**Product**
A table-top six-axis collaborative robot arm with a two-finger gripper, sold from our catalogue to schools, labs and small shops.

**Why**
These customers tend machines, test parts and teach automation at a bench. They have no room for a fence and no robot technician.

**What it must do**
- Payload 3 kg at the tool face, gripper included
- Reach 500 mm from the base axis, gripper pointing down to the bench
- Repeat a position within ±0.1 mm
- Speed: at least 150°/s at base, shoulder and elbow, 300°/s at the wrist axes
- Travel: base and first two wrist axes ±320°; elbow folds 140° to work close in; last axis endless, for driving screws
- Grip parts up to 100 mm wide with 35 N
- Sense contact forces at the tool

**Safety**
- Works beside people: ISO 10218-1, ISO/TS 15066
- Holds its load when power fails; each joint can then be freed by hand

**Fits to**
- Bench plate: four M6 bolts and two Ø5 pins, all on a Ø110 circle
- Tools: ISO 9409-1-50-4-M6 face and an eight-pin M8 socket with 24 V
- Our control box: 48 V, 9 A lasting, 17 A for 2 s, RS-485, all through one Ø7 cable

**Limits**
- Mass up to 12.5 kg with gripper, without cable, so that one person can move it
- 100 W on average in a usual programme
- IP54, 5 to 40 °C
- A failed joint exchanged within an hour with hand tools

**Business**
- 2,000 a year
- Build cost up to €5,000 with gripper, for a catalogue price near €14,000
- Processes and suppliers are open

# The design

### What 3 kg asks of each joint

I take the load's centre 100 mm beyond the tool face. The links are 243.55 and 213.2 mm long, and the wrist steps 85.35 mm aside and 92.1 mm on. The load then lies √(85.35² + 192.1²) = 210 mm from the first wrist axis, 423 mm from the elbow and 667 mm from the shoulder.

| Joint | Load alone, N m | With the arm's estimated weight | Lasting torque | Set by |
|---|---|---|---|---|
| Shoulder | 19.6 | 38 | 40 | gear; the motor gives 0.75 × 100 × 0.7 = 52 |
| Elbow | 12.5 | 19 | 21 | motor: 0.25 × 120 × 0.7 |
| Wrists | 6.2 | 6.8 | 7 | motor: 0.1 × 100 × 0.7 |

For acceleration the controller allows 56, 28 and 11 N m. The base uses the shoulder's module. Its crossed roller bearing sees about 2 × 38 / 0.0643 = 1.2 kN from tilting and 0.12 kN of weight, and is rated 20.9 kN; elbow and wrist bearings see under 0.5 kN against 10.6 and 8.4 kN.

### Choices that fix the layout

| Choice | Taken | Also weighed | Why it loses |
|---|---|---|---|
| Joint sizes | three: Ø90, Ø75, Ø63 | Ø90 throughout | about 1.1 kg more in each wrist, 0.46 m out: 15 N m more at the shoulder, which has 2 to spare |
| Reducer | strain wave | planetary | 3′ of backlash at 667 mm is 0.58 mm |
| Elbow | forearm folds beside the upper arm | both tubes in one plane | tubes starting 50 mm from the axis touch at about 120° of fold |
| Brake | dropped pin and slipping star | spring-applied friction brake | some 8 W each to hold open, half of the 100 W |
| Housings | die cast | milled from solid | 12,000 a year; an hour's milling each would take some €360 per arm |

The upper tube stands 120 mm beside the base axis. A bend at the elbow brings the forearm back to 27 mm, which leaves 33 mm between the two tubes' faces. The elbow folds 161° before the wrist meets the shoulder.

### One joint, six times

Each housing is a barrel with a side port. From output to cap follow main bearing, gear, motor, brake, motor encoder, board and output encoder, all round a hollow axis. A 5 mm web parts the greased gear from the motor, and seals close the shaft outside and inside. A second encoder reads the output itself, so that gear wind-up is measured.

Modules join by a spigot in a collar, held by radial screws. The large joint has twelve M4. At 3 N m each clamps with about 3 / (0.2 × 0.004) = 3.75 kN and holds some 560 N by friction; in torsion the 56 N m peak asks 117 N of each, and a slipping brake some 270 N at most; in bending the farthest screws bear up to twice as much, which leaves 4%: slip is to be tested. The M3 hold 325 N each, but as the elbow's brake slips they may see 2 × 69 / (12 × 0.03325) = 346 N between upper tube and elbow, and up to 2 × 69 / (8 × 0.02725) = 633 N between bend and forearm tube, so both connections need more screws or grip. One screw stands 5° off, so the parts meet one way only. A rubber band over a PTFE strip hides the screws and closes the gap to the turning housing. It is moulded 2 mm under its seat, to stay tight at 40 °C.

### Holding without power

A four-armed star sits between bronze washers on the motor shaft. Without current a Ø6 pin drops between its arms, and the star slips while the joint stops. In the large joint, 2 faces × 0.2 × 120 N × 12.7 mm gives 0.6 N m, or 60 N m at the output against the 38 it must hold. Elbow and wrists slip at 32 and 10 N m. The coils hold with 0.6 W, 3.6 W in all. With the cap off, a knob lifts the pin by hand.

### Wires through turning joints

Supply and data run from board to board through the hollow axes and twist along them. A full turn over 165 mm at the base is 2,180° a metre; over 118 mm at the shoulder and 96 mm in the wrists it is 3,050 and 3,750. The last axis needs a slip ring.

At lasting torque and full speed all joints and the tool would draw 16.5 A together. The box gives 9 A, so the controller limits the mean of a move.

### Tool end

A flexure with four spokes, 4 mm wide, 5 thick and 7 long, carries the tool flange and strain gauges. The load's 3.4 N m puts about 100 N on each of two spokes: 100 × 3.5 / 16.7 = 21 MPa. The gripper is bought complete: 110 mm stroke, and 4.6 N m at its 58 mm cranks for 40 N on each finger.

### Materials and processes

| Pieces | Material | Process | What it asks of the shape |
|---|---|---|---|
| Housings, elbow bend | A380 | die cast, seats machined | 1.2° draft, 0.6 mm stock, straight cores |
| Foot, arm tubes, sensor body | 6061 | turned from thick tube | round outlines; no mould to pay off |
| Output flanges | 7075 | turned, drilled | all seats about one axis |
| Rear plates | 6061 | turned, milled | posts left standing in the rim |
| Shafts, rings, nuts | steel | turned; journals ground | a relief behind the shaft's front thread |
| Cable tubes | stainless 304 | sawn, ground | one outside diameter but for the press seat |
| Stars; friction washers | C45; bronze | laser cut; stars hardened | flat |
| Caps | PP | injection moulded | tapered skirt, parted at the slanted rim |
| Bands; gaskets | NBR; foam | moulded; die cut | plain rings |

Gears, motors, bearings, shaft seals, encoder rings, solenoids, slip ring and socket are bought.

### Building and exchanging joints

Motor and rear plate go in from behind, gear and output from the front, then brake, encoders and board from behind. Each module is tested on the bench with its own wires. The arm grows upward from the foot: lead the plugs through the next port, push the spigot home, tighten the screws. Strip and band follow at each connection; caps and foot cover come last. To exchange a joint, open two caps (at the base its cap and the foot cover, at the last axis its cap and the tool end), unplug it, cut the wires' ties, roll the bands aside, take off the strips and undo its radial screws.

### Check against the brief

- **Payload 3 kg:** by calculation the torques suffice with its centre up to 100 mm from the tool face, but with only 3% in hand at the first wrist axis, on estimated weights and losses. To be tested, above all at 5 °C, when the gears' grease is stiff. **Missed with the gripper level:** the gripper weighs 0.78 kg, and the pads, 208 mm out, may then hold 1.6 kg instead of 2.2. The full load asks 7 + 0.6 × 9.81 × 0.31 = 8.8 N m, so the wrists must get motors of at least 0.14 N m, good for 0.14 × 100 × 0.7 = 9.8, before the small housing's mould is ordered. Elbow and shoulder also bear 8.8 − 6.8 = 2 N m more, 21 and 40 at full stretch, with nothing in hand: they and the wrists' gears and brakes have to be worked out again.
- **Reach:** met, 524 mm against 500, with the fingertips on the bench.
- **Repeatability ±0.1 mm:** to be tested.
- **Speed:** 180 and 360°/s at 3,000 to 6,000 motor rpm; to be tested under load.
- **Travel:** ±360° (asked: ±320°), elbow 161° (140°), last axis endless: met by the joints, but the first wrist axis turns fully only with the gripper swung outward; otherwise the gripper meets the elbow. The wires' twisting life is to be tested.
- **Grip:** met, 110 mm and 40 N for the 100 and 35 needed.
- **Force sensing:** provided; to be calibrated and tested.
- **Safety standards:** not shown. Two processors in each joint can each shut it off; how reliable this stop is, and the force and pressure of a contact, also on a hand between the two tubes, have to be worked out and tested.
- **Holding:** torque is enough, catching is to be tested. Each joint may turn up to 0.9° first: about 10 mm at the load from the shoulder alone, and some 19 mm with elbow and wrist. **Missed when power fails at full speed:** an arm of the star then passes every 2.5 to 5 ms, and the pin may skip until the joint slows. A falling arm doesn't slow by itself, so before release each drive board must get a relay that drops out with the brake and shorts the motor's windings: the joint then sinks slowly until the pin catches. The relay's current, its room on the wrists' Ø55 boards, and the braking torque at full speed, which must exceed the load's and spare the gear, have to be worked out. The model doesn't have these relays yet, nor the stronger wrist motors.
- **Freeing by hand:** provided, but each cap must come off, and once the relays are there a joint will turn only slowly against its shorted motor; the force this takes is to be tested.
- **Interfaces:** met for bench (Ø110), tool face (Ø50, M6) and socket (M8, 24 V). Open for the box: peak torque at full speed would draw 2 × 6.2 + 3.1 + 3 × 2.5 + 0.4 = 23 A, so the controller must also cap the current at 17 A for 2 s.
- **Mass:** met, 11.1 kg of at most 12.5.
- **100 W, IP54, 5 to 40 °C, one-hour exchange:** to be tested.
- **Cost:** not costed; to be worked out against €5,000 before moulds are ordered. Cast housings, three shared joint sizes and turned parts without moulds serve it.

One more open risk: whole turns are counted in memory, not read by a sensor. If the counts disagree at power-up, or a joint was turned by hand without power, the user must confirm the pose: a turn made then is in no count. No joint has an end stop, so a wrong answer lets the wires twist by 720° instead of 360. The four ±360° joints must get stops, or a turn counter that runs without power; neither is in the model yet.

design.py (build123d, millimetres) builds the pieces and their assembly, and ends with product, the parts list, where each made piece names the folder of its shop programs. Part 1 of 3:

FILE: design.py
"""Table-top six-axis collaborative arm, 3 kg payload, 500 mm reach, with a two-finger gripper."""

import functools
import math
from collections import defaultdict
from dataclasses import dataclass

from build123d import *


# ---- Links and pose
SHOULDER_HEIGHT = 151.85
UPPER_ARM = 243.55
FOREARM = 213.2
FOREARM_OFFSET = 27  # forearm beside axis 1
TOOL_REACH = 92.1  # axis 5 to the tool face
POSE = {"base": 23, "shoulder": 20.5, "elbow": -4, "wrist 1": 9, "wrist 2": -25, "wrist 3": 0}  # from straight up
TRAVEL = {"base": 360, "shoulder": 360, "elbow": 161, "wrist 1": 360, "wrist 2": 360}

# ---- Fits
PILOT = 0.04  # play of a spigot in its collar
BOND = 0.04  # glue line, on the diameter
BALL_FIT = 0.01  # ball bearings: interference on the shaft, play in the housing
LEAD = 0.4  # lead-in chamfer
FINE = 0.75  # pitch of the bearing rings and nuts
PITCH = {1.6: 0.35, 2: 0.4, 2.5: 0.45, 3: 0.5, 4: 0.7, 6: 1}
CLEAR = {2: 2.4, 2.5: 2.9, 3: 3.4, 4: 4.5, 6: 6.6}
CAP_HEAD = {2: 3.8, 2.5: 4.5, 3: 5.5, 6: 10}  # ISO 4762
SUNK_HEAD = {3: 5.6, 4: 7.5}  # DIN 965
SINK = 0.1  # a sunk head lies this far down, and has a land as high
ODD_SCREW = 5  # one screw of each connection stands so many degrees off its place: the holes meet in one position only

# ---- Connections between modules
GAP = 0.35  # collar to the next housing
BAND_T, SLIDE_T, SLIDE_SPLIT = 1.0, 0.5, 1  # the slide ring is a strip of skived tape whose ends stand apart
BAND_STRETCH = 2  # a band's bore is moulded this much under its seat and stretched on
BAND_WIPE, SLIDE_PLAY = 0.15, 0.4  # the band is this much longer than its seat, the slide ring this much shorter
RUN_OUT = 0.8  # the seats of band and spigot go on behind the shoulder
NECK = 0.6  # ports and tube ends are this much under the barrel's diameter
BLEND = 4.5  # between barrel and port
LEDGE = 1.1  # in a collar, where the spigot seats

# ---- Die castings
DRAFT = 1.2
STOCK = 0.6
SHELL = 2.5
HUB_WALL = 2.5  # round the front motor bearing
WEB = 5
RELIEF = 0.7  # in the web, over the wave generator
REGISTER = 2  # centres the circular spline
BOSS_D, RIB_T, GUTTER_R = 6, 2.5, 5
FLUTE_W, FLUTE_RIM = 5.5, 1.4  # flutes core the wall behind the main bearing's shoulder, and leave it ribs and an unbroken rim

# ---- Common to all modules
GEAR_YIELD, MOTOR_YIELD = 0.7, 0.85
PLATE_SCREWS = (90, 150, 210, 270)
POSTS = (60, 180, 300)
POST_W, PAD_W, GAP_W = 7, 14, 12  # rear plate: posts, solenoid pad, and the room milled between them
PLATE_SPIGOT = 1.2
WIRE_WAY = 12  # notch in rear plate and board, toward the side port
SHIM_T = 0.2  # friction shim between flexspline and output flange
CUP_PIN, CUP_PIN_L, CUP_PIN_WALL = 2, 12, 0.4  # two spring pins, ISO 8752, share the torque with it
RING_RELIEF, THREAD_END = 0.2, 1  # the bearing ring presses only opposite the shoulder; its thread's relief ends so far behind it
PRELOAD_H, PRELOAD_SHEET, PRELOAD_FREE = 0.6, 0.4, 1.2
BRAKE_AT = 120
STAR_T, STAR_ROOT, STAR_TIP, STAR_GAP = 1.2, 7, 2.5, 0.3  # tapered arms spring as they strike the pin
FRICTION_T, KEY_W, KEY_PLAY = 0.6, 3, 0.2  # the friction washers' tabs lie in a slot across the shaft's tail
CLUTCH_NUT_T, CLUTCH_SET, CODE_STEP = 1.6, 0.3, 0.6  # the nut that sets the slip, its travel each way, and how much thinner the code ring's pilot is than its thread
SOLENOID_D, SOLENOID_H, SOLENOID_FOOT, SOLENOID_HOLES = 10, 14, 1.5, ((5, -4.9), (5, 4.9))
PAD_H, SOLENOID_NOSE = 8.9, 1.5  # the solenoid's pad over the plate's floor; its nose centres it in the pin's bore
PIN_D, PIN_BORE, PIN_STROKE, PLUNGER_D, ARMATURE_D, STEM_D = 6, 6.3, 1.8, 3, 4.5, 1.5
RING_T, OUTPUT_RING_T, RING_LIP, READER_H = 2.2, 3, 0.6, 1.3  # the motor's and the output's code rings; reader chip with its air gap
POLE_PAIRS, TRACK_STEP = 32, 3.6  # of the master track; the nonius track has one pair less, and lies this much further in
SET_SCREW, SET_SCREW_L, SET_SCREW_AT, SET_SCREW_Z, INDEX_W, INDEX_L = 1.6, 3, 238, 1.5, 1, 1.4  # its point finds a slot in the tube: the zero outlasts a change of the board
BOARD_T = 1.6
PLUGS = {"port": 25, "port pair": 43, "brake": 153, "hollow pair": 197, "hollow": 215, "motor": 332}  # the angles of the board's sockets
STANDOFF, STANDOFF_AF, STUD, STANDOFF_TAP = 6, 5, 5, 4.5
GUIDE_T, GUIDE_ARM = 1, 7
PAIR_D, GROMMET_WEB, GROMMET_LIP = 1.3, 0.6, 1  # the slit grommet has a second hole for the data pair
LUG_W, LUG_WAIST, LUG_L, LUG_BEND, LUG_SLEEVE, TIE_W = 4, 2.6, 5, 1, 0.4, 3  # the guide plate's sleeved lug, to which the wires from the side port are tied
OUTPUT_SEAL_W = 3
SPANNER_HOLE, SPANNER_DEPTH = 2.5, 2
TUBE_PLAY, TUBE_LEDGE = 0.01, 1.5  # the ground cable tube: tight in the flange, a close pilot for flexspline and code ring
LINER_PLAY = 0.1  # of the PTFE liner in the narrow tubes of wrists 1 and 2
SHAFT_GAP, BUSH_WALL, BUSH_L = 0.3, 0.5, 6  # between the motor shaft and the cable tube
BUSH_PRESS, BUSH_PLAY = 0.04, 0.11  # play once pressed in: shaft and tube stray 0.045 at most, so the bush touches only when the tube is pushed aside
NOSE_PITCH, NOSE_THREAD, NOSE_RELIEF = 0.5, 4.5, 1  # for the nut that clamps the wave generator
SLIP_D, SLIP_L, SLIP_FLANGE, SLIP_SCREW_R, SLIP_STUB, SLIP_SLEEVE = 5.5, 14, 1.5, 7, 3, 4  # the endless axis' slip ring

# ---- Caps
CAP_WALL = 1.8
BEAD, BEAD_H, BEAD_ROUND, CAP_GAP = 0.6, 2.8, 0.4, 0.45
WELL_D, WELL_FLOOR, WELL_BLEND = 6.4, 2, 0.8
SPINE_R, SPINE_H = 5, 0.55  # the rib down the long skirt of the elbow's cap
GASKET_W, GASKET_T, GASKET_FITTED = 2.3, 1.5, 1.05  # closed-cell foam in a rebate of the bead


def tan(angle):
    return math.tan(math.radians(angle))


def polar(radius, angle):
    return radius * math.cos(math.radians(angle)), radius * math.sin(math.radians(angle))


def tap_depth(screw, reach):
    return reach + 2 * PITCH[screw]


@dataclass(eq=False)
class Module:
    """One size of joint. Its origin lies where the axes of barrel and side port cross; the output is at -z, the cap at +z, the port at +x."""

    name: str
    barrel: tuple  # diameter, front face, port's shoulder, collar's length
    cap: tuple  # rim's height on the axis, its slant, top, edge radius, taper, length of the cap's standoffs
    joint: tuple  # spigot diameter, screw, screw length, screws
    gear: tuple  # size, ratio, outside, width, bolt circle, screws, screw, screw length, length, pitch diameter
    cup: tuple  # boss, its thickness, bore, bolt circle, screws, screw, screw length, clamp ring's thickness, inner seal's outside and width
    roller: tuple  # bore, outside, width, roller circle, ring thickness, neck, the housing's shoulder, its flutes
    motor: tuple  # outside, stack, end winding, stator bore, air gap, rotor bore, bare rim, slots, wall of its sleeve, room under its winding
    ball: tuple  # bore, outside, width, seal outside, seal width, shaft ends
    rear: tuple  # plate diameter, floor, screw radius, post radius, friction washer, clutch nut across flats
    hollow: tuple  # cable tube's wall, the wires' way, guide plate's hole, grommet's bore
    code: tuple  # reader chip, the pole length that it is made for, code ring's diameter
    springs: tuple  # the brake's nested wave springs: number, bore, outside, sheet, fitted height, N; the motor bearings' wave spring: waves, N
    ratings: tuple  # lasting and peak N m, degrees a second, motor N m, its winding's volts, phase amps, main bearing kN
    grams: tuple  # circular spline, flexspline, wave generator, outer ring, inner ring, stator, rotor

    def __post_init__(m):
        m.d, m.front, m.port, m.band = m.barrel
        m.rim, m.slant, m.top, m.edge, m.taper, m.cap_post = m.cap
        m.spigot, m.screw, m.screw_l, m.screws = m.joint
        m.size, m.ratio, m.gear_d, m.gear_w, m.gear_pcd, m.gear_screws, m.gear_screw, m.gear_screw_l, m.gear_l, m.teeth_d = m.gear
        m.boss, m.boss_t, m.tube, m.cup_pcd, m.cup_screws, m.cup_screw, m.cup_screw_l, m.clamp_t, m.inner_seal_d, m.inner_seal_w = m.cup
        m.hub, m.roller_d, m.roller_w, m.roller_pcd, m.ring_t, m.neck, m.shoulder, m.flutes = m.roller
        m.motor_d, m.stack, m.winding, m.stator_bore, m.air, m.rotor_bore, m.bare, m.slots, m.sleeve, m.under = m.motor
        m.journal, m.ball_d, m.ball_w, m.seal_d, m.seal_w, m.nose = m.ball
        m.plate_d, m.floor, m.screw_r, m.post_r, m.washer_d, m.clutch_af = m.rear
        m.tube_wall, m.way, m.guide_hole, m.grommet = m.hollow
        m.reader, m.pole, m.encoder_d = m.code
        m.nested, m.spring_bore, m.spring_d, m.spring_t, m.spring_h, m.spring_n, m.waves, m.preload_n = m.springs
        m.rated, m.peak, m.speed, m.motor_nm, m.volts, m.amps, m.kn = m.ratings
        m.draw = m.rated * math.radians(m.speed) / (GEAR_YIELD * MOTOR_YIELD * 48) + 0.06  # amps from the bus at lasting torque and full speed, with brake and logic
        m.r = m.d / 2
        m.collar = m.d - 3
        m.sunk = SUNK_HEAD[m.screw] + 5 * SINK
        m.screw_at = m.sunk / 2 + SINK - RUN_OUT  # from the collar's shoulder: as far from its free edge as the band hides
        m.thread, m.ring_bore, m.nut_t = m.roller_d + 2, m.neck + 8, m.ring_t - 0.5
        m.press = 0.005 + 0.001 * m.nose  # interference of the wave generator
        m.tube_press = 0.025 + 0.001 * m.tube  # and of the cable tube in the output flange
        m.spanner_r = m.spigot / 2 - 2.1
        m.star_r = m.post_r - 4.5
        m.room_r = m.star_r + STAR_GAP
        m.pin_r = m.room_r + 1
        m.reader_r = POLE_PAIRS * m.pole / math.pi - TRACK_STEP / 2
        m.way_x, m.plug_r = m.motor_d / 2 + 2, (m.encoder_d + m.plate_d) / 4 - 0.5
        m.lug_x = min(m.way_x, m.r - 9.5)  # a bus plug passes between lug and shell
        m.pair_r = m.plug_r + 3.8
        m.tube_bore = m.tube - 2 * m.tube_wall
        m.plug = "VH" if m.amps > 3 else "XH"
        m.gear_tap = tap_depth(m.gear_screw, m.gear_screw_l - m.gear_w) if m.gear_pcd > m.motor_d else WEB  # blind where they lie under the stator's sleeve
        m.z_face = -m.front - GAP - m.band
        m.z_end = m.z_face - RUN_OUT
        m.z_roller = -m.front + m.ring_t
        m.z_nut = m.z_roller + m.roller_w
        m.z_hub = m.z_nut + m.nut_t
        m.z_cup = m.z_hub + SHIM_T
        m.z_web = m.z_cup + m.gear_l
        m.z_gear = m.z_web - m.gear_w
        m.z_front_ball = m.z_web + RELIEF + m.seal_w + 0.3
        m.z_stack = m.z_web + WEB + m.under + m.winding
        m.z_rear_ball = m.z_stack + m.stack + 1.5
        m.z_seat = m.z_stack + m.stack + m.winding + 2
        m.z_floor = m.z_seat + m.floor
        m.z_brake = m.z_floor + 0.3
        m.z_spring = m.z_brake + 2 * FRICTION_T + STAR_T
        m.z_clutch = m.z_spring + m.spring_h + (m.nested - 1) * m.spring_t
        m.z_code = m.z_clutch + CLUTCH_NUT_T + CLUTCH_SET
        m.z_pilot, m.z_tail = m.z_code - 0.1, m.z_code + RING_T - RING_LIP
        m.z_pad = m.z_floor + PAD_H
        m.z_board = m.z_code + RING_T + READER_H
        m.z_parts = m.z_board + BOARD_T
        m.z_guide = m.z_parts + STANDOFF
        m.z_well = m.z_guide + GUIDE_T + m.cap_post
        m.z_heads = m.z_cup + m.boss_t + m.clamp_t - m.cup_screw_l
        m.z_tube, m.z_tube_end = m.z_heads + TUBE_LEDGE, m.z_parts + READER_H + OUTPUT_RING_T


LARGE = Module("Large", barrel=(90, 60.5, 50.5, 8.5), cap=(34, 17, 61, 8, 3, 12), joint=(80, 4, 10, 12),
               gear=(20, 100, 70, 7.5, 62, 12, 3, 12, 28.8, 50.8), cup=(32, 3, 16, 24, 8, 3, 20, 4, 22, 3), roller=(50, 80, 13, 64.3, 4.5, 60, 72, 24),
               motor=(70, 10, 5, 51, 0.6, 40, 2, 18, 1.7, 2.6), ball=(25, 37, 7, 32, 4, 20), rear=(82, 3.5, 38, 35, 30, 27), hollow=(1, 14, 12, 3.2), code=("iC-MU150", 1.5, 34.5),
               springs=(3, 20.3, 28, 0.3, 0.9, 40, 6, 115), ratings=(40, 56, 180, 0.75, 48, 5.5, 20.9), grams=(130, 44, 84, 157, 113, 192, 72))
MEDIUM = Module("Medium", barrel=(75, 49.5, 43, 6.5), cap=(27, 24, 58, 7, 3, 12), joint=(66.5, 3, 8, 12),
                gear=(17, 120, 60, 6.5, 54, 12, 3, 12, 27.9, 43.2), cup=(27.2, 3, 11, 19, 6, 3, 20, 4, 17, 3), roller=(40, 65, 10, 52, 4, 48, 60.4, 0),
                motor=(50, 8, 4, 35, 0.6, 26, 1.6, 18, 2.5, 1), ball=(17, 26, 5, 23, 3, 15), rear=(66, 2.5, 29.5, 28.5, 22, 22), hollow=(0.5, 10, 10, 2.8), code=("iC-MU", 1.28, 29),
                springs=(2, 15.2, 22, 0.25, 0.9, 35, 4, 70), ratings=(21, 28, 180, 0.25, 48, 3.4, 10.6), grams=(75, 30, 45, 93, 67, 83, 33))
SMALL = Module("Small", barrel=(63, 42, 36.5, 6.5), cap=(34, 12, 51, 5, 2, 6), joint=(54.5, 3, 8, 8),
               gear=(11, 100, 40, 5, 35, 6, 2.5, 10, 22.2, 27.9), cup=(17.5, 2, 7, 12.5, 6, 2, 16, 3, 11, 2), roller=(30, 55, 10, 42.1, 3.5, 38, 47, 16),
               motor=(40, 8, 3.6, 25.5, 0.4, 17, 1.5, 12, 2.5, 1), ball=(12, 21, 5, 18, 3, 10), rear=(55, 2.5, 24.2, 23, 18, 17), hollow=(0.5, 5.4, 10, 2), code=("iC-MU", 1.28, 29),
               springs=(1, 10.2, 16, 0.2, 0.8, 30, 3, 45), ratings=(7, 11, 360, 0.1, 24, 2.7, 8.36), grams=(25, 9, 15, 71, 49, 60, 22))
MODULES = (LARGE, MEDIUM, SMALL)

# ---- Foot
FOOT_D, FOOT_SKIRT = 128, 18
FOOT_H = SHOULDER_HEIGHT + LARGE.z_face  # to the collar's shoulder
FOOT_PCD, FOOT_BOLT, BOLT_SEAT, SCALLOP_D, SCALLOP_FLARE = 110, 6, 21, 16, 45
FOOT_PIN, FOOT_PIN_DEPTH = 5, 8
COVER_D, COVER_T, COVER_DEPTH, COVER_PCD = 94, 1.5, 4.5, 85
GLAND, GLAND_Z, GLAND_SEAT, GLAND_SPOT = 16, 13, 62.5, 17  # a stuffing gland, sunk in the wall
GLAND_PITCH, GLAND_TAP, GLAND_DEPTH, GLAND_SCREW_L, GLAND_WAY = 1.5, 11, 15, 8, 11.5  # the arm cable's plugs pass
EARTH_R, EARTH_AT, EARTH_POCKET, EARTH_Z = 42, (90, -25), 8.5, 9  # the screws for earth and cable screen, under the cover, in threads masked from anodising

# ---- Tubes and elbow bend
UPPER_D, FORE_D = 66, 54
UPPER_BORE, FORE_BORE = 55, 43
BEND_X = LARGE.port - LARGE.z_face + MEDIUM.z_face - FOREARM_OFFSET  # forearm's axis to the larger collar
BEND_Z = 41  # elbow's axis to the smaller collar
BEND_WAIST = 1.5
BEND_WALL = 4

# ---- Tool end, from the tool face inward: ISO 9409-1-50-4-M6
TOOL_PCD, TOOL_SCREW, TOOL_TAP, TOOL_RECESS, TOOL_RECESS_DEPTH, TOOL_PIN, TOOL_T = 50, 6, 8, 31.5, 6.2, 6, 11
TOOL_SINK = 7.2  # the threads' mouths
TOOL_COLLAR = -TOOL_REACH - SMALL.z_face
SENSOR_GAP = 0.4
SENSOR_SEAL_D, SENSOR_SEAL_W, SENSOR_SEAL_STEP = 58.4, 2.1, 0.7  # very soft foam, 12 kPa as fitted: 5 N on the flexure
FLEXURE_D, FLEXURE_T, FLEXURE_Z, FLEXURE_HUB, FLEXURE_RIM, SPOKE, FLEXURE_PILOT = 56, 5, -19.5, 28, 42, 4, 10
FLEXURE_PCD, FLEXURE_PLAY, HUB_PCD, HUB_TAP = 48.5, 0.08, 19, 5.8
SHELF_D, SHELF_Z, SHELF_RELIEF = 36, -25, 1  # the shelf bears the flexure's rim only
SENSOR_PIN, SENSOR_PIN_L, RIM_PIN, HUB_PIN = 2, 8, polar(FLEXURE_PCD / 2, 210), polar(HUB_PCD / 2, 30)  # dowels clock flexure and tool flange
SENSOR_PIN_SEAT = 1.98  # in the flexure, tight on the ISO 2338 m6 dowels
TOOL_BOARD_D, TOOL_BOARD_HOLE, TOOL_POST_R, TOOL_POSTS = 51, 8, 21.5, (30, 150, 270)
TOOL_PLUGS = {"supply": (-3.5, -13), "pair": (4, -13), "socket": (-13, -2), "gauges": (14, -3)}  # on the board
SOCKET, SOCKET_Z, SOCKET_OUT, SOCKET_IN = 8, -36, 7, 5.3  # M8, IEC 61076-2-104
SOCKET_SPOT, SOCKET_SPOT_DEPTH, SOCKET_NUT_AF, SOCKET_NUT_T = 12, 0.6, 10, 1.8  # the socket is turned until its key points to the tool face, then locked

# ---- Gripper: the fingers open along y
BRACKET_D, BRACKET_T, EAR_D, EAR_T, TILT_Z = 62, 5, 30, 4, 32
GRIP_T, GRIP_NECK, GRIP_W, GRIP_TOP, GRIP_COVER, SEAM = 34, 50, 64, 122, 5, 0.5
CRANK_AT, STRUT_AT = (25, 100), (14, 114)  # pivots, y and z
FINGER, FINGER_W, FINGER_T, TIP_W = 58, 18, 9, 8
SHUT, PARTED, OPEN = -6, 0, 57.5
PAD_LONG, PAD_WIDE, PAD_T, TIP_REACH = 28, 18, 3, 64
PIVOT_D, PIVOT_PLAY = 4, 0.06

UP = (Align.CENTER, Align.CENTER, Align.MIN)
DOWN = (Align.CENTER, Align.CENTER, Align.MAX)
OVER = Rot(180, 0, 0)


# ---- Sketch helpers


def contour(corners):
    """Points (r, z, arc radius) of a turned outline. A corner (r, z, c) is chamfered by c, or rounded if c is negative; an arc to the left is positive."""
    points = []
    for before, corner, after in zip(corners[-1:] + corners[:-1], corners, corners[1:] + corners[:1]):
        if len(corner) == 2:
            points.append((*corner, 0))
            continue
        at, size = Vector(corner[:2]), corner[2]
        back, on = (Vector(before[:2]) - at).normalized(), (Vector(after[:2]) - at).normalized()
        leg = size if size > 0 else -size / tan(back.get_angle(on) / 2)
        start, end = at + back * leg, at + on * leg
        points += [(start.X, start.Y, 0), (end.X, end.Y, 0 if size > 0 else math.copysign(size, on.cross(back).Z))]
    return points


def half_section(corners):
    """The sketch of a turned outline, to be revolved about z."""
    points = contour(corners)
    with BuildSketch(Plane.XZ) as sketch:
        with BuildLine():
            for start, end in zip(points, points[1:] + points[:1]):
                RadiusArc(start[:2], end[:2], -end[2]) if end[2] else Line(start[:2], end[:2])
        make_face()
    return sketch.sketch


def ring_section(bore, outside, width, edge=0, z=0):
    broken = (edge,) if edge else ()
    return half_section([(bore / 2, z, *broken), (outside / 2, z, *broken), (outside / 2, z + width, *broken), (bore / 2, z + width, *broken)])


def disc(plane, radius, slant=0):
    """A circle; on a slanted plane, the ellipse that looks like that circle along z."""
    with BuildSketch(plane) as sketch:
        Ellipse(radius / math.cos(math.radians(slant)), radius) if slant else Circle(radius)
    return sketch.sketch


def around(radius, angles, z=0):
    return [Rot(0, 0, angle) * Pos(radius, 0, z) for angle in angles]


def spaced(count, start=0):
    return [start + 360 * k / count for k in range(count)]


def frame(origin, x, z):
    return Plane(origin, x_dir=x, z_dir=z).location


def rim_plane(m, lift=0):
    return Plane(Pos(0, 0, m.rim + lift) * Rot(0, -m.slant, 0))


# ---- The connection: a spigot nests in a collar, and radial screws hold it. A collar's frame stands on its shoulder, z out of its mouth.


def port_collar(m):
    return Pos(m.port, 0, 0) * Rot(0, 90, 0)


FOOT_COLLAR = Pos(0, 0, FOOT_H)
BEND_COLLARS = ((MEDIUM, Pos(BEND_X, 0, 0) * Rot(0, 90, 0)), (SMALL, Pos(0, 0, BEND_Z)))
SENSOR_COLLAR = Pos(0, 0, TOOL_COLLAR) * Rot(0, 180, 0)
UPPER_ENDS = ((LARGE, Pos(0, 0, LARGE.port) * Rot(0, 0, 180)), (MEDIUM, Pos(0, 0, UPPER_ARM - MEDIUM.port) * Rot(0, 180, 0)))
FORE_ENDS = ((SMALL, Pos(0, 0, BEND_Z)), (SMALL, Pos(0, 0, FOREARM - SMALL.port) * OVER))


def radial(m, collar, diameter):
    """The places of a connection's screws on that diameter, z outward."""
    first, *others = spaced(m.screws, 180 / m.screws)
    return [collar * place * Rot(0, 90, 0) for place in around(diameter / 2, [first - ODD_SCREW, *others], m.screw_at)]


def spigot_tap(m):
    return tap_depth(m.screw, m.screw_l + SINK - (m.collar - m.spigot) / 2)


def collar_stock(m):
    """What is machined off a cast collar."""
    end = m.band + 2 * STOCK
    with BuildPart() as stock:
        revolve(half_section([(0, -RUN_OUT), (m.spigot / 2, -RUN_OUT), (m.spigot / 2, m.band), (m.collar / 2, m.band), (m.collar / 2, -RUN_OUT), (m.r + 1, -RUN_OUT), (m.r + 1, end), (0, end)]), Axis.Z)
    return stock.part


def cast_collar(m):
    end, outside = m.band + STOCK, m.collar / 2 + STOCK
    with BuildPart() as collar:
        revolve(half_section([(0, 0), (outside, 0), (outside, end), (0, end)]), Axis.Z)
    return collar.part


def port_core(m, depth):
    """The drafted core that enters through a collar."""
    end, bore = m.band + STOCK, m.spigot / 2 - LEDGE
    with BuildPart() as core:
        revolve(half_section([(0, -depth), (bore - depth * tan(DRAFT), -depth), (bore + end * tan(DRAFT), end), (0, end)]), Axis.Z)
    return core.part


# ---- Joint housing


@functools.cache
def housing_skin(m):
    with BuildPart() as skin:
        Cylinder(m.r, 3 * m.front, rotation=(0, 0, 180))
        extrude(disc(Plane(Rot(0, 90, 0)), m.r - NECK / 2), m.port)
        fillet([e for e in skin.edges() if e.geom_type not in (GeomType.LINE, GeomType.CIRCLE)], BLEND)
        add(port_collar(m) * cast_collar(m))
        split(bisect_by=rim_plane(m), keep=Keep.BOTTOM)
        split(bisect_by=Plane.XY.offset(-m.front - STOCK))
        Cylinder(m.screw_r + BOSS_D / 2 + 0.5, m.z_seat + STOCK, align=UP)  # sleeve and bosses may rise past the slanted rim
    return skin.part


@functools.cache
def gear_room(m):
    """The cored room of main bearing and gear"""
    slope, start, floor = tan(DRAFT), -m.front - STOCK, m.z_web - STOCK
    seat, room, register, hole = m.roller_d / 2 - STOCK, (m.shoulder if m.flutes else m.shoulder - STOCK) / 2, m.gear_d / 2 - STOCK, m.seal_d / 2 - STOCK
    step, lip = m.z_nut - STOCK, m.z_web - REGISTER
    lean = (lip - step) * slope
    wall = [(room - lean, lip, -0.5)] if m.flutes else []
    with BuildPart() as flute:
        for z in (step, m.z_web + WEB / 5 if m is LARGE else lip):
            inset = (z - step) * slope
            with BuildSketch(Plane.XY.offset(z)):
                RectangleRounded(FLUTE_W - 2 * inset, FLUTE_W - 2 * inset, 1.5 - inset)
        loft(ruled=True)
    with BuildPart() as core:
        revolve(half_section([(0, start), (seat + (step - start) * slope, start), (seat, step, -0.5), (room, step), *wall, (register, lip), (register - 0.2, floor),
                              (hole, floor), (hole - 0.3, m.z_front_ball + STOCK), (0, m.z_front_ball + STOCK)]), Axis.Z)
        for place in around((m.roller_d - FLUTE_W) / 2 - FLUTE_RIM, spaced(2 * m.flutes)[1::2]):
            add(place * flute.part)
    return core.part


def shell_radius(m, z):
    return m.r - SHELL - (m.rim + m.r * tan(m.slant) - z) * tan(DRAFT)


@functools.cache
def motor_room(m):
    """The cored room behind the web: it leaves the stator's sleeve, the front bearing's hub, and four ribbed bosses"""
    slope, floor, top = tan(DRAFT), m.z_web + WEB, m.z_seat + STOCK
    bore, sleeve, lean = m.motor_d / 2 - 0.4, m.motor_d / 2 + m.sleeve, (top - floor) * tan(DRAFT)
    hub, hub_top = m.ball_d / 2, m.z_front_ball + m.ball_w
    wide, high = m.gear_pcd / 2 + m.gear_screw, m.z_web + m.gear_tap + 3
    foot = [(sleeve + lean, high, -0.6), (wide, high), (wide + 0.2, floor, -1)] if m.gear_tap > WEB else [(sleeve + lean, floor, -1)]
    with BuildPart() as ribs:
        with BuildSketch(Plane.XY.offset(floor - 1)):
            with Locations(*around((m.screw_r + m.r) / 2, PLATE_SCREWS)):
                Rectangle(m.r - m.screw_r, BOSS_D - 1)
            with Locations(*around((sleeve - 1 + m.r) / 2, (120, 180, 240))):
                Rectangle(m.r - sleeve + 1, RIB_T)
        extrude(amount=m.z_seat - floor, taper=DRAFT)
        split(bisect_by=rim_plane(m, -1), keep=Keep.BOTTOM)
    with BuildPart() as core:
        revolve(half_section([(0, m.z_front_ball + STOCK), (hub - STOCK - 0.2, m.z_front_ball + STOCK), (hub - STOCK + 0.1, hub_top), (hub + HUB_WALL, hub_top), (hub + HUB_WALL + 0.3, floor, -0.8),
                              (bore - lean, floor, -0.6), (bore, top), (sleeve, top), *foot, (shell_radius(m, floor), floor),
                              (shell_radius(m, m.top), m.top), (0, m.top)]), Axis.Z)
        with Locations(*around(m.screw_r, PLATE_SCREWS, floor)):
            Cone(BOSS_D / 2 + lean, BOSS_D / 2, top - floor, align=UP, mode=Mode.SUBTRACT)
        add(ribs.part, mode=Mode.SUBTRACT)
        with BuildSketch(Plane.YZ.offset(bore - 2)):  # way out for the motor's leads
            low = m.z_stack + m.stack - 1
            Polygon((-4, low), (4, low), (4.5, top), (-4.5, top), align=None)
        extrude(amount=m.sleeve + 3.5)
    return core.part


@functools.cache
def side_room(m):
    """The cored port: it opens into the motor's room, and leaves the gear's room shut"""
    sill = m.z_web + WEB
    with BuildPart() as core:
        add(port_collar(m) * port_core(m, m.port))
        revolve(half_section([(0, -m.front), (shell_radius(m, sill), -m.front), (shell_radius(m, sill), sill), (shell_radius(m, m.top), m.top), (0, m.top)]), Axis.Z, mode=Mode.SUBTRACT)
        if m is SMALL:  # a gutter in the web's rim lets the wrists' twisting wires stay on the port's axis up to the stator's sleeve
            with BuildSketch(Plane((m.r, 0, sill), x_dir=(0, 1, 0), z_dir=(-1, 0, 0))):
                Circle(GUTTER_R)
                split(bisect_by=Plane.ZX)
            extrude(amount=m.r - m.motor_d / 2 - m.sleeve - 1.5)
    return core.part


def gear_seats(m):
    """Bored from the front: the ring's thread, the main bearing's seat and shoulder, the circular spline's way and register, and the shaft seal's seat."""
    ring, seat, register, relief = m.thread / 2, m.roller_d / 2, m.gear_d / 2 + 0.01, m.teeth_d / 2 + 1
    end, clear, lip = m.z_roller + THREAD_END, m.gear_d / 2 + 0.2, m.z_web - REGISTER
    return [(ring, -m.front), (ring, end), (seat, end, 0.3), (seat, m.z_nut), (clear, m.z_nut), (clear, lip - 0.2), (register, lip + 0.2), (register, m.z_web),
            (relief, m.z_web), (relief, m.z_web + RELIEF), (m.seal_d / 2, m.z_web + RELIEF, LEAD), (m.seal_d / 2, m.z_front_ball + 1)]


def motor_seats(m):
    """Bored from the rear, each as diameter, floor and mouth: the front bearing slides into the first, the stator is bonded in the second."""
    return (m.ball_d + BALL_FIT, m.z_front_ball, m.z_front_ball + m.ball_w), (m.motor_d + BOND, m.z_stack, m.z_seat)


@functools.cache
def housing(m):
    with BuildPart() as part:
        add(housing_skin(m))
        for room in (gear_room(m), motor_room(m), side_room(m), port_collar(m) * collar_stock(m)):
            add(room, mode=Mode.SUBTRACT)
        split(bisect_by=Plane.XY.offset(-m.front))
        revolve(half_section([(0, -m.front), *gear_seats(m), (0, m.z_front_ball + 1)]), Axis.Z, mode=Mode.SUBTRACT)
        for diameter, floor, mouth in motor_seats(m):
            revolve(half_section([(0, floor), (diameter / 2, floor), (diameter / 2, mouth - LEAD), (diameter / 2 + 2 * LEAD, mouth + LEAD), (0, mouth + LEAD)]), Axis.Z, mode=Mode.SUBTRACT)
        extrude(disc(Plane.XY.offset(m.z_seat), m.screw_r + BOSS_D / 2 + 0.3), 2, mode=Mode.SUBTRACT)
        with Locations(*around(m.screw_r, PLATE_SCREWS, m.z_seat)):
            Cylinder(2.5 / 2, tap_depth(2.5, 8 - m.floor), align=DOWN, mode=Mode.SUBTRACT)
        with Locations(*around(m.gear_pcd / 2, spaced(m.gear_screws), m.z_web)):
            Cylinder(m.gear_screw / 2, m.gear_tap, align=UP, mode=Mode.SUBTRACT)
        with Locations(*radial(m, port_collar(m), m.collar + SINK)):
            CounterSinkHole(CLEAR[m.screw] / 2, m.sunk / 2, 5, 90)
    return part.part


# ---- Cap


def cap_spine(m):
    foot = Vector(0.2 - m.r, 0, m.rim + CAP_GAP + BEAD_H - (m.r - 0.2) * tan(m.slant))
    skirt = Vector(m.taper - m.r, 0, m.top) - foot
    length = skirt.length - m.edge + SPINE_R / 2  # it fades out under the screw's well
    with BuildPart() as rod:
        revolve(half_section([(0, -SPINE_R), (SPINE_R, -SPINE_R), (SPINE_R, length, 1 - SPINE_R), (0, length)]), Axis.Z)
    with BuildPart() as spine:
        add(frame(foot + (SPINE_R - SPINE_H, 0, 0), (0, 1, 0), skirt) * rod.part)
        split(bisect_by=rim_plane(m, CAP_GAP + BEAD_H / 2))
    return spine.part


@functools.cache
def cap_skin(m):
    with BuildPart() as bead:
        loft([disc(rim_plane(m, CAP_GAP), m.r + BEAD, m.slant), disc(rim_plane(m, CAP_GAP + BEAD_H), m.r + BEAD - 0.1, m.slant)], ruled=True)
        fillet(bead.faces().filter_by(GeomType.PLANE).sort_by(Axis.Z)[-1].edges(), BEAD_ROUND)
    with BuildPart() as wells:  # for the screws, open to the outside
        with BuildSketch(Plane.XY.offset(m.z_well + WELL_FLOOR)):
            with Locations(*around(m.post_r + WELL_D, POSTS)):
                SlotCenterToCenter(2 * WELL_D, WELL_D)
        extrude(amount=8, taper=-3)
        fillet(wells.edges().group_by(Axis.Z)[0], 0.35)
    with BuildPart() as skin:
        loft([disc(rim_plane(m, CAP_GAP + BEAD_H), m.r - 0.2, m.slant), disc(Plane.XY.offset(m.top), m.r - m.taper)], ruled=True)
        dome = fillet(skin.faces().sort_by(Axis.Z)[-1].edges(), m.edge)
        add(wells.part, mode=Mode.SUBTRACT)
        fillet(new_edges(dome, wells.part, combined=skin.part), WELL_BLEND)
        add(bead.part)
        if m is MEDIUM:
            add(cap_spine(m))
    return skin.part


@functools.cache
def cap_room(m):
    with BuildPart() as room:
        loft([disc(rim_plane(m, GASKET_FITTED), m.r - 0.2 - CAP_WALL, m.slant), disc(Plane.XY.offset(m.top - CAP_WALL), m.r - m.taper - CAP_WALL)], ruled=True)
        fillet(room.faces().sort_by(Axis.Z)[-1].edges(), m.edge - CAP_WALL)
        loft([disc(rim_plane(m, CAP_GAP), m.r - 0.1, m.slant), disc(rim_plane(m, GASKET_FITTED), m.r - 0.2, m.slant)], ruled=True)  # the gasket's rebate
        with BuildSketch(Plane.XY.offset(m.z_well)):  # the wells' undersides seat on the standoffs
            with Locations(*around(m.post_r + WELL_D, POSTS)):
                SlotCenterToCenter(2 * WELL_D, WELL_D + 3)
        extrude(amount=8, taper=-3, mode=Mode.SUBTRACT)
        with Locations(*around(m.post_r, POSTS, m.z_well)):
            Cone(CLEAR[3] / 2 + 0.05, CLEAR[3] / 2, WELL_FLOOR, align=UP)
    return room.part


def cap(m):
    with BuildPart() as part:
        add(cap_skin(m))
        add(cap_room(m), mode=Mode.SUBTRACT)
    return part.part


def gasket(m):
    with BuildPart() as part:
        extrude(disc(Plane.XY, m.r - 0.2, m.slant), GASKET_T)
        extrude(disc(Plane.XY, m.r - 0.2 - GASKET_W, m.slant), GASKET_T, mode=Mode.SUBTRACT)
    return part.part


def band(m):
    with BuildPart() as part:
        revolve(ring_section(m.d - 2 * BAND_T - BAND_STRETCH, m.d, RUN_OUT + m.band + GAP + BAND_WIPE), Axis.Z)
    return part.part


def slide_strip(m):
    """The slide ring's width, and the degrees that it wraps."""
    return RUN_OUT + m.band + GAP - SLIDE_PLAY, 360 - math.degrees(2 * SLIDE_SPLIT / m.collar)


def slide_ring(m):
    width, wrap = slide_strip(m)
    with BuildPart() as part:
        revolve(ring_section(m.collar, m.collar + 2 * SLIDE_T, width), Axis.Z, wrap)
    return part.part


# ---- Made pieces inside a module


def flange_outside(m):
    """From the cup's seat to the face: thread and bearing seat, the seal's neck, the spigot."""
    spigot = (m.spigot - PILOT) / 2
    return [(m.tube / 2, m.z_hub), (m.hub / 2, m.z_hub, 0.5), (m.hub / 2, m.z_roller), (m.neck / 2, m.z_roller, LEAD), (m.neck / 2, -m.front - GAP),
            (spigot, -m.front - GAP), (spigot, m.z_end, LEAD), (spigot - 2, m.z_end)]


def flange_funnel(m):
    """The mouth through which the wires leave the hollow axis; the flexspline's screws bear on its floor."""
    mouth = m.spigot / 2 - spigot_tap(m) - 5
    return [(mouth, m.z_end), (mouth, m.z_face + 4), ((m.cup_pcd + CAP_HEAD[m.cup_screw]) / 2 + 1, m.z_heads), (m.way / 2, m.z_heads, -1)]


def flange_bore(m):
    """The cable tube's seat, down to its ledge."""
    return [(m.tube / 2, m.z_hub, LEAD), (m.tube / 2, m.z_tube), (m.way / 2, m.z_tube)]


def cup_pins(m, z=0):
    return around(m.cup_pcd / 2, spaced(2, 180 / m.cup_screws), z)


def output_flange(m):
    with BuildPart() as part:
        revolve(half_section([*flange_outside(m)[1:-1], *flange_funnel(m), *flange_bore(m)[::-1]]), Axis.Z)
        revolve(ring_section(m.hub - 1.2, m.hub + 1, 1.5, z=m.z_nut - 2.5), Axis.Z, mode=Mode.SUBTRACT)  # thread relief
        with Locations(*around(m.cup_pcd / 2, spaced(m.cup_screws), m.z_hub)):
            Hole(CLEAR[m.cup_screw] / 2)
        with Locations(*cup_pins(m, m.z_hub)):
            Hole(CUP_PIN / 2)
        with Locations(*radial(m, Pos(0, 0, m.z_face), m.spigot)):
            Cylinder(m.screw / 2, spigot_tap(m), align=DOWN, mode=Mode.SUBTRACT)
        with Locations(*around(m.spanner_r, spaced(m.screws), m.z_end)):  # a socket with as many pins reaches the bearing ring through these
            Cylinder(SPANNER_HOLE / 2, m.band + RUN_OUT, align=UP, mode=Mode.SUBTRACT)
    return part.part


def clamp_ring(m):
    """Bonded into the flexspline's cup, it takes the screws that come through the output flange, and shuts the hollow pins against the grease."""
    with BuildPart() as part:
        revolve(half_section([(m.tube / 2 + 0.2, 0), (m.boss / 2, 0, 0.3), (m.boss / 2, m.clamp_t), (m.tube / 2 + 0.2, m.clamp_t)]), Axis.Z)
        with PolarLocations(m.cup_pcd / 2, m.cup_screws):
            Hole(m.cup_screw / 2)
    return part.part


def seal_nut_size(m):
    """Across flats, and length."""
    return {11: 14, 17: 22, 22: 27}[m.inner_seal_d], NOSE_THREAD + m.inner_seal_w + 0.8


def seal_nut_bore(m):
    length = seal_nut_size(m)[1]
    return [(m.inner_seal_d / 2, length, 0.3), (m.inner_seal_d / 2, NOSE_THREAD + 0.5), (m.nose / 2, NOSE_THREAD + 0.5), (m.nose / 2, 0)]


def seal_nut(m):
    """Clamps the wave generator against the shaft's shoulder, and carries the seal that shuts the hollow shaft round the cable tube."""
    flats, length = seal_nut_size(m)
    with BuildPart() as part:
        with BuildSketch():
            RegularPolygon(flats / 2, 6, major_radius=False)
        extrude(amount=length)
        revolve(half_section([(0, length + 1), (flats, length + 1), (flats, length), *seal_nut_bore(m), (0, 0)]), Axis.Z, mode=Mode.SUBTRACT)
    return part.part


def clutch_nut(m):
    """Presses the brake's springs: turned until the star slips at its torque, and fixed with thread lock."""
    with BuildPart() as part:
        with BuildSketch():
            RegularPolygon(m.clutch_af / 2, 6, major_radius=False)
        extrude(amount=CLUTCH_NUT_T)
        Hole(m.nose / 2)
    return part.part


def bearing_ring_bore(m):
    return [(m.shoulder / 2, m.ring_t), (m.ring_bore / 2, m.ring_t - RING_RELIEF, 0.25)]


def bearing_ring(m):
    with BuildPart() as part:
        revolve(half_section([(m.ring_bore / 2, 0), (m.thread / 2, 0), (m.thread / 2, m.ring_t, 0.5), *bearing_ring_bore(m)]), Axis.Z)
        with PolarLocations(m.spanner_r, m.screws):  # blind, so that no grease passes the seal by
            Cylinder(SPANNER_HOLE / 2, SPANNER_DEPTH, align=UP, mode=Mode.SUBTRACT)
    return part.part


def bearing_nut(m):
    with BuildPart() as part:
        revolve(half_section([(m.hub / 2, 0), (m.neck / 2 + 1, 0, 0.3), (m.neck / 2 + 1, m.nut_t), (m.hub / 2, m.nut_t)]), Axis.Z)
        with PolarLocations((m.hub + m.neck + 2) / 4, 2):
            Hole(SPANNER_HOLE / 2)
    return part.part


def shaft_outside(m, grind=0):
    """From the nut's thread and the wave generator's seat over journal, rotor seat, collar and journal to the brake's seat and the code ring's pilot."""
    nose, pilot, journal = (m.nose + m.press) / 2 + grind, (m.nose - CODE_STEP - BOND) / 2, (m.journal + BALL_FIT) / 2 + grind
    shoulder, rotor = m.journal / 2 + 1.2, (m.rotor_bore - BOND) / 2
    front, back = m.z_front_ball + m.ball_w, m.z_stack + m.stack
    bore, tip = m.tube / 2 + SHAFT_GAP, m.z_gear - NOSE_THREAD
    return [(bore, tip), (m.nose / 2, tip, 0.3), (m.nose / 2, m.z_gear - NOSE_RELIEF), (nose, m.z_gear), (nose, m.z_web - 0.3), (journal, m.z_web - 0.3, 0.3 + grind), (journal, front), (shoulder, front),
            (shoulder, m.z_stack), (rotor, m.z_stack, LEAD), (rotor, back), (rotor + 1, back), (rotor + 1, back + 1), (shoulder, back + 1), (shoulder, m.z_rear_ball),
            (journal, m.z_rear_ball), (journal, m.z_brake, 0.3 + grind), (m.nose / 2, m.z_brake), (m.nose / 2, m.z_pilot - CODE_STEP / 2), (pilot, m.z_pilot), (pilot, m.z_tail, 0.15), (bore, m.z_tail)]


def bush_seat(m):
    seat = m.tube / 2 + BUSH_WALL
    return [(m.nose, m.z_tail), (seat, m.z_tail, 0.15), (seat, m.z_brake - BUSH_L)]


def motor_shaft(m):
    with BuildPart() as part:
        revolve(half_section(shaft_outside(m)), Axis.Z)
        revolve(ring_section(m.nose - 0.7, m.nose + 1, NOSE_RELIEF, z=m.z_gear - NOSE_RELIEF), Axis.Z, mode=Mode.SUBTRACT)  # thread relief
        revolve(half_section([(0, m.z_board), (m.nose, m.z_board), *bush_seat(m), (0, m.z_brake - BUSH_L)]), Axis.Z, mode=Mode.SUBTRACT)
        with Locations((0, 0, m.z_brake)):  # for the friction washers' tabs
            Box(KEY_W, m.journal, m.z_board - m.z_brake, align=UP, mode=Mode.SUBTRACT)
    return part.part


def set_screw_place(radius):
    return Pos(radius, 0, SET_SCREW_Z) * Rot(0, 90, 0)


def index_slot(m):
    return Pos(0, 0, m.z_parts + READER_H) * set_screw_place(m.tube / 2)


def tube_mouth(m):
    """The rear end of the bore, eased for the wires."""
    return [(m.tube_bore / 2, m.z_tube_end, -m.tube_wall / 2), (m.tube_bore / 2, m.z_tube_end - 1)]


def cable_tube(m):
    seat, pilot, edge = (m.tube + m.tube_press) / 2, (m.tube - TUBE_PLAY) / 2, m.tube_wall / 4
    with BuildPart() as part:
        revolve(half_section([(m.tube_bore / 2, m.z_tube, edge), (seat, m.z_tube, edge), (seat, m.z_hub - LEAD), (pilot, m.z_hub - LEAD), (pilot, m.z_tube_end, edge), *tube_mouth(m)]), Axis.Z)
        with BuildSketch(Plane(index_slot(m))):
            SlotOverall(INDEX_L, INDEX_W)
        extrude(amount=-2 * m.tube_wall, mode=Mode.SUBTRACT)
    return part.part


def make_wire_liner():
    """Captive between the flange's ledge and the grommet."""
    m = SMALL
    with BuildPart() as part:
        revolve(ring_section(m.way, m.tube_bore - LINER_PLAY, m.z_guide - GROMMET_LIP - m.z_tube - 0.5), Axis.Z)
    return part.part


def plate_gaps(m):
    """The radius of the plate's rim, and the angles between which it is milled away."""
    radius = (m.room_r + m.plate_d / 2) / 2
    stands = sorted([(angle, POST_W) for angle in (*POSTS, POSTS[0] + 360)] + [(BRAKE_AT, PAD_W)])
    return radius, [(a + math.degrees((wa + GAP_W) / 2 / radius), b - math.degrees((wb + GAP_W) / 2 / radius)) for (a, wa), (b, wb) in zip(stands, stands[1:])]


def solenoid_screws(m, z):
    return [Rot(0, 0, BRAKE_AT) * Pos(m.pin_r + x, y, z) for x, y in SOLENOID_HOLES]


def plate_outside(m):
    hub, spigot = m.ball_d / 2 + 2, m.motor_d / 2
    return [(m.ball_d / 2, m.z_rear_ball), (hub, m.z_rear_ball), (hub, m.z_seat - PLATE_SPIGOT), (spigot, m.z_seat - PLATE_SPIGOT, 0.3), (spigot, m.z_seat),
            (m.plate_d / 2, m.z_seat), (m.plate_d / 2, m.z_board)]


def plate_bore(m):
    seat, lip, floor = m.ball_d / 2 + 0.005, m.ball_d / 2 - 2.2, m.z_rear_ball + m.ball_w + PRELOAD_H
    return [(seat + 1, m.z_rear_ball), (seat, m.z_rear_ball, 0.3), (seat, floor), (lip, floor), (lip, m.z_floor)]


def rear_plate(m):
    radius, gaps = plate_gaps(m)
    with BuildPart() as part:
        revolve(half_section([*plate_outside(m)[1:], (m.room_r, m.z_board), (m.room_r, m.z_floor), *plate_bore(m)[:0:-1]]), Axis.Z)
        with BuildSketch(Plane.XY.offset(m.z_floor)):
            for start, end in gaps:
                SlotArc(Edge.make_circle(radius, start_angle=start, end_angle=end), GAP_W)
        extrude(amount=m.z_board - m.z_floor, mode=Mode.SUBTRACT)
        with Locations(*around(radius, [BRAKE_AT], m.z_pad)):
            Box(2 * GAP_W, PAD_W + GAP_W, 2, align=UP, mode=Mode.SUBTRACT)
        with BuildSketch(Plane.XY.offset(m.z_seat)):
            with Locations((m.way_x + WIRE_WAY, 0)):
                RectangleRounded(2 * WIRE_WAY, WIRE_WAY, 3)
        extrude(amount=m.floor, mode=Mode.SUBTRACT)
        with Locations(*around(m.screw_r, PLATE_SCREWS, m.z_floor)):
            Hole(CLEAR[2.5] / 2)
        with Locations(*around(m.post_r, POSTS, m.z_board)):
            Hole(3 / 2)
        with Locations(*around(m.pin_r, [BRAKE_AT], m.z_floor)):  # open toward the star, it backs the brake pin where that is struck
            Cylinder(PIN_BORE / 2, PAD_H, align=UP, mode=Mode.SUBTRACT)
        with Locations(*solenoid_screws(m, m.z_pad)):
            Cylinder(2 / 2, tap_depth(2, 6 - SOLENOID_FOOT), align=DOWN, mode=Mode.SUBTRACT)
    return part.part


def brake_star(m):
    hub = m.washer_d / 2
    root, tip = math.sqrt(hub ** 2 - (STAR_ROOT / 2) ** 2) - 0.5, math.sqrt(m.star_r ** 2 - (STAR_TIP / 2) ** 2)
    with BuildPart() as part:
        with BuildSketch() as star:
            Circle(hub)
            with PolarLocations(0, 4):
                Polygon((root, -STAR_ROOT / 2), (tip, -STAR_TIP / 2), (tip, STAR_TIP / 2), (root, STAR_ROOT / 2), align=None)
            fillet([v for v in star.vertices() if math.hypot(v.X, v.Y) < hub + 1], 2)
            fillet([v for v in star.vertices() if math.hypot(v.X, v.Y) > tip], 0.4)
            Circle((m.nose + KEY_PLAY) / 2, mode=Mode.SUBTRACT)
        extrude(amount=STAR_T)
    return part.part


def friction_washer(m):
    with BuildPart() as part:
        with BuildSketch():
            Circle(m.washer_d / 2)
            Circle((m.nose + KEY_PLAY) / 2, mode=Mode.SUBTRACT)
            with PolarLocations(m.tube / 2 + BUSH_WALL, 2, 90):
                Rectangle(2, KEY_W - KEY_PLAY, align=(Align.MIN, Align.CENTER))
        extrude(amount=FRICTION_T)
    return part.part


def slip_ring_screws(z=0):
    return around(SLIP_SCREW_R, spaced(2, PLUGS["hollow"] + 90), z)


def lug_outline(start):
    """The straight end of the guide plate's lug, with a waist for the tie."""
    with BuildSketch() as lug:
        with Locations((start + LUG_L / 2, 0)):
            Rectangle(LUG_L, LUG_W)
        with Locations(*[(start + 0.5 + TIE_W / 2, side * LUG_W / 2) for side in (1, -1)]):
            Rectangle(TIE_W, LUG_W - LUG_WAIST, mode=Mode.SUBTRACT)
    return lug.sketch


def guide_outline(m, reach):
    """Three arms, a slotted middle that gives as the twisting wires pull on the grommet, and the lug's arm."""
    middle = m.encoder_d / 2
    with BuildSketch() as plate:
        Circle(middle)
        with Locations(*around(m.post_r / 2, POSTS)):
            SlotCenterToCenter(m.post_r, GUIDE_ARM)
        fillet([v for v in plate.vertices() if abs(math.hypot(v.X, v.Y) - middle) < 0.01 and abs(v.Y) > 0.1], 2)
        Rectangle(reach, LUG_W, align=(Align.MIN, Align.CENTER))
        Circle(m.guide_hole / 2, mode=Mode.SUBTRACT)
        with Locations(*around(m.post_r, POSTS)):
            Circle(CLEAR[3] / 2, mode=Mode.SUBTRACT)
        for radius, start in ((0.65 * middle, 0), (0.84 * middle, 60)):
            for angle in spaced(3, start):
                SlotArc(Edge.make_circle(radius, start_angle=angle - 45, end_angle=angle + 45), 1.1, mode=Mode.SUBTRACT)
    return plate.sketch


def guide_plate(m):
    bend = m.lug_x - LUG_BEND
    with BuildPart() as part:
        extrude(guide_outline(m, bend), GUIDE_T)
        revolve(part.faces().sort_by(Axis.X)[-1], Axis((bend, 0, -LUG_BEND), (0, 1, 0)), 90)
        extrude(Plane((m.lug_x, 0, 0), x_dir=(0, 0, -1), z_dir=(1, 0, 0)) * lug_outline(LUG_BEND), GUIDE_T)
        if m is SMALL:
            with Locations(*slip_ring_screws(GUIDE_T)):
                Hole(2 / 2)
    return part.part

def drive_board(m):
    with BuildPart() as part:
        with BuildSketch():
            Circle(m.plate_d / 2)
            Circle(max(m.tube + 2, m.guide_hole) / 2, mode=Mode.SUBTRACT)  # board and guide plate lift off over the bus plugs
            with Locations((m.lug_x + WIRE_WAY, 0)):
                RectangleRounded(2 * WIRE_WAY, WIRE_WAY, 3, mode=Mode.SUBTRACT)
            with Locations(*around(m.pin_r + 10, [BRAKE_AT])):
                RectangleRounded(21 + SOLENOID_D, PAD_W + 1, 5, mode=Mode.SUBTRACT)
            with Locations(*around(m.post_r, POSTS)):
                Circle(3.2 / 2, mode=Mode.SUBTRACT)
        extrude(amount=BOARD_T)
    return part.part


# ---- Foot

GLAND_AT = Pos(GLAND_SEAT, 0, GLAND_Z) * Rot(0, 90, 0)
EARTHS = around(EARTH_R, EARTH_AT, EARTH_Z)


def foot_outside():
    m, top = LARGE, FOOT_H + LARGE.band
    return [(m.spigot / 2, top), (m.collar / 2, top), (m.collar / 2, FOOT_H - RUN_OUT), (m.r - NECK / 2, FOOT_H - RUN_OUT), (m.r - NECK / 2, FOOT_H - 5, -25), (FOOT_D / 2, FOOT_SKIRT, -15), (FOOT_D / 2, 0, 0.5), (COVER_D / 2 + 0.5, 0)]


def make_foot():
    m, apex = LARGE, -SCALLOP_D / 2 / math.sin(math.radians(SCALLOP_FLARE))
    with BuildSketch() as scallop:
        Polygon((apex, 0), *[(SCALLOP_D, side * (SCALLOP_D - apex) * tan(SCALLOP_FLARE)) for side in (-1, 1)], align=None)
        fillet(scallop.vertices().sort_by(Axis.X)[0], SCALLOP_D / 2)
    with BuildPart() as part:
        bore = m.spigot / 2 - LEDGE
        revolve(half_section([*foot_outside(), (COVER_D / 2 + 0.5, COVER_DEPTH), (bore, COVER_DEPTH), (bore, FOOT_H - RUN_OUT), (m.spigot / 2, FOOT_H - RUN_OUT)]), Axis.Z)
        with BuildSketch(Plane.XY.offset(BOLT_SEAT)):  # the bolts' pockets flare to the outside
            with Locations(*around(FOOT_PCD / 2, spaced(4, 45))):
                add(scallop.sketch)
        extrude(amount=FOOT_H, mode=Mode.SUBTRACT)
        with BuildSketch(Plane.XY.offset(COVER_DEPTH)):  # the earth screws' pockets, open to the inside
            with Locations(*around(EARTH_R - EARTH_POCKET / 2, EARTH_AT)):
                SlotCenterToCenter(EARTH_POCKET, EARTH_POCKET)
        extrude(amount=EARTH_Z - COVER_DEPTH, mode=Mode.SUBTRACT)
        with Locations(*around(FOOT_PCD / 2, spaced(4, 45), BOLT_SEAT)):
            Hole(CLEAR[FOOT_BOLT] / 2)
        with Locations(*around(FOOT_PCD / 2, spaced(2, 90))):
            Cylinder(FOOT_PIN / 2, FOOT_PIN_DEPTH, align=UP, mode=Mode.SUBTRACT)
        with Locations(*around(COVER_PCD / 2, spaced(4, 45), COVER_DEPTH), *EARTHS):
            Cylinder(3 / 2, tap_depth(3, 6 - COVER_T), align=UP, mode=Mode.SUBTRACT)
        with Locations(GLAND_AT):
            Cylinder(GLAND_SPOT / 2, 5, align=UP, mode=Mode.SUBTRACT)
            Cylinder(GLAND / 2, GLAND_TAP, align=DOWN, mode=Mode.SUBTRACT)
            Cylinder((GLAND - GLAND_PITCH) / 2, GLAND_DEPTH, align=DOWN, mode=Mode.SUBTRACT)
            Cylinder(GLAND_WAY / 2, GLAND_SEAT / 2, align=DOWN, mode=Mode.SUBTRACT)
        with Locations(*radial(m, FOOT_COLLAR, m.collar + SINK)):
            CounterSinkHole(CLEAR[m.screw] / 2, m.sunk / 2, 5, 90)
    return part.part


def make_foot_cover():
    with BuildPart() as part:
        Cylinder(COVER_D / 2, COVER_T, align=UP)
        with PolarLocations(COVER_PCD / 2, 4, 45):
            Hole(CLEAR[3] / 2)
    return part.part


# ---- Tubes and elbow bend


def tube_end(m, shoulder, way, bore, diameter, flare):
    """From a tube's end inward: end face, spigot, lip, and the flare down to the tube."""
    spigot, lip, end, face = (m.spigot - PILOT) / 2, m.r - NECK / 2, shoulder - way * RUN_OUT, shoulder + way * (m.band + GAP)
    return [(bore / 2, end), (spigot, end, LEAD), (spigot, face), (lip, face), (lip, face + way * 2, -2), (diameter / 2, face + way * (2 + flare), -1.5 * flare)]


UPPER_OUTSIDE = [*tube_end(LARGE, LARGE.port, 1, UPPER_BORE, UPPER_D, 13), *tube_end(MEDIUM, UPPER_ARM - MEDIUM.port, -1, UPPER_BORE, UPPER_D, 4)[::-1]]
FORE_OUTSIDE = [*tube_end(SMALL, BEND_Z, 1, FORE_BORE, FORE_D, 5), *tube_end(SMALL, FOREARM - SMALL.port, -1, FORE_BORE, FORE_D, 3)[::-1]]


def arm_tube(outside, ends):
    with BuildPart() as part:
        revolve(half_section(outside), Axis.Z)
        for m, collar in ends:
            with Locations(*radial(m, collar, m.spigot)):
                Cylinder(m.screw / 2, m.spigot / 2 - outside[0][0] + 1, align=DOWN, mode=Mode.SUBTRACT)
    return part.part


def make_upper_arm_tube():
    return arm_tube(UPPER_OUTSIDE, UPPER_ENDS)


def make_forearm_tube():
    return arm_tube(FORE_OUTSIDE, FORE_ENDS)


def bend_sections(wall):
    """Circles that swing round the bend's inner corner, from the elbow's size to the wrist's."""
    sections = []
    for angle in range(0, 91, 15):
        cos, sin = polar(1, angle)
        large, small = MEDIUM.r - NECK / 2, SMALL.r - NECK / 2
        radius = large + (small - large) * angle / 90 - 2 * BEND_WAIST * sin * cos
        centre = (BEND_X - (BEND_X - small + radius) * sin, 0, BEND_Z - (BEND_Z - large + radius) * cos)
        sections.append(disc(Plane(centre, x_dir=(sin, 0, cos), z_dir=(-cos, 0, sin)), radius - wall))
    return sections


@functools.cache
def bend_skin():
    with BuildPart() as skin:
        loft(bend_sections(0))
        for m, collar in BEND_COLLARS:
            add(collar * cast_collar(m))
    return skin.part


def bend_cores():
    """The two straight cores that enter through the collars"""
    return [collar * port_core(m, 80) for m, collar in BEND_COLLARS]


def bend_hollow():
    """What the cores may take away"""
    with BuildPart() as hollow:
        loft(bend_sections(BEND_WALL))
        for m, collar in BEND_COLLARS:
            extrude(disc(Plane(collar), m.r - 3), m.band + STOCK)
    return hollow.part


def make_elbow_bend():
    with BuildPart() as room:
        add(bend_cores())
        add(bend_hollow(), mode=Mode.INTERSECT)
    with BuildPart() as part:
        add(bend_skin())
        add(room.part, mode=Mode.SUBTRACT)
        for m, collar in BEND_COLLARS:
            add(collar * collar_stock(m), mode=Mode.SUBTRACT)
            with Locations(*radial(m, collar, m.collar + SINK)):
                CounterSinkHole(CLEAR[m.screw] / 2, m.sunk / 2, 5, 90)
    return part.part


# ---- Tool end


def sensor_outside():
    m, end = SMALL, -TOOL_T - SENSOR_GAP
    return [(m.collar / 2, TOOL_COLLAR - m.band), (m.collar / 2, TOOL_COLLAR + RUN_OUT), (m.r, TOOL_COLLAR + RUN_OUT), (m.r, end - SENSOR_SEAL_STEP), (SENSOR_SEAL_D / 2, end - SENSOR_SEAL_STEP), (SENSOR_SEAL_D / 2, end)]


def sensor_inside():
    m, room, clear, relief = SMALL, SMALL.spigot / 2 - LEDGE, FLEXURE_RIM / 2 + 0.25, FLEXURE_Z - SHELF_RELIEF
    return [(FLEXURE_D / 2, -TOOL_T - SENSOR_GAP), (FLEXURE_D / 2, FLEXURE_Z), (clear, FLEXURE_Z), (clear, relief), (SHELF_D / 2, relief),
            (SHELF_D / 2, SHELF_Z), (room, SHELF_Z), (room, TOOL_COLLAR + RUN_OUT), (m.spigot / 2, TOOL_COLLAR + RUN_OUT), (m.spigot / 2, TOOL_COLLAR - m.band)]


SOCKET_AT = Pos(0, SMALL.r - SOCKET_SPOT_DEPTH, SOCKET_Z) * Rot(-90, 0, 0)


def make_sensor_body():
    m = SMALL
    with BuildPart() as part:
        revolve(half_section([*sensor_outside(), *sensor_inside()]), Axis.Z)
        with Locations(*around(FLEXURE_PCD / 2, spaced(6), FLEXURE_Z)):
            Cylinder(2.5 / 2, FLEXURE_Z - SHELF_Z, align=DOWN, mode=Mode.SUBTRACT)
        with Locations(*around(TOOL_POST_R, TOOL_POSTS, FLEXURE_Z)):
            Cylinder(3 / 2, FLEXURE_Z - SHELF_Z, align=DOWN, mode=Mode.SUBTRACT)
        with Locations((*RIM_PIN, FLEXURE_Z)):
            Cylinder(SENSOR_PIN / 2 + 0.01, FLEXURE_Z - SHELF_Z, align=DOWN, mode=Mode.SUBTRACT)
        with Locations(SOCKET_AT):
            Cylinder(SOCKET_SPOT / 2, 1, align=UP, mode=Mode.SUBTRACT)
            Hole(SOCKET / 2, 8)
        with Locations(*radial(m, SENSOR_COLLAR, m.collar + SINK)):
            CounterSinkHole(CLEAR[m.screw] / 2, m.sunk / 2, 5, 90)
    return part.part


def flexure_windows():
    """The radius and width of the four windows, and the angles of their ends' centres."""
    radius, width = (FLEXURE_RIM + FLEXURE_HUB) / 4, (FLEXURE_RIM - FLEXURE_HUB) / 2
    half = math.degrees(math.asin((SPOKE + width) / 2 / radius))
    return radius, width, [(angle + half, angle + 90 - half) for angle in spaced(4)]


def make_sensor_flexure():
    radius, width, windows = flexure_windows()
    with BuildPart() as part:
        revolve(half_section([(FLEXURE_PILOT / 2, 0), ((FLEXURE_D - FLEXURE_PLAY) / 2, 0, LEAD), ((FLEXURE_D - FLEXURE_PLAY) / 2, FLEXURE_T), (FLEXURE_PILOT / 2, FLEXURE_T)]), Axis.Z)
        with BuildSketch():
            for start, end in windows:
                SlotArc(Edge.make_circle(radius, start_angle=start, end_angle=end), width)
        extrude(amount=FLEXURE_T, mode=Mode.SUBTRACT)
        with PolarLocations(FLEXURE_PCD / 2, 6):
            Hole(CLEAR[2.5] / 2)
        with PolarLocations(HUB_PCD / 2, 6):
            Hole(CLEAR[3] / 2)
        with Locations(RIM_PIN, HUB_PIN):
            Hole(SENSOR_PIN_SEAT / 2)
    return part.part


def tool_flange_back():
    pilot, hub = (FLEXURE_PILOT - PILOT) / 2, FLEXURE_Z + FLEXURE_T
    return [(0, hub - 3), (pilot, hub - 3, LEAD), (pilot, hub), (FLEXURE_HUB / 2, hub), (FLEXURE_HUB / 2, -TOOL_T), (SMALL.r, -TOOL_T)]
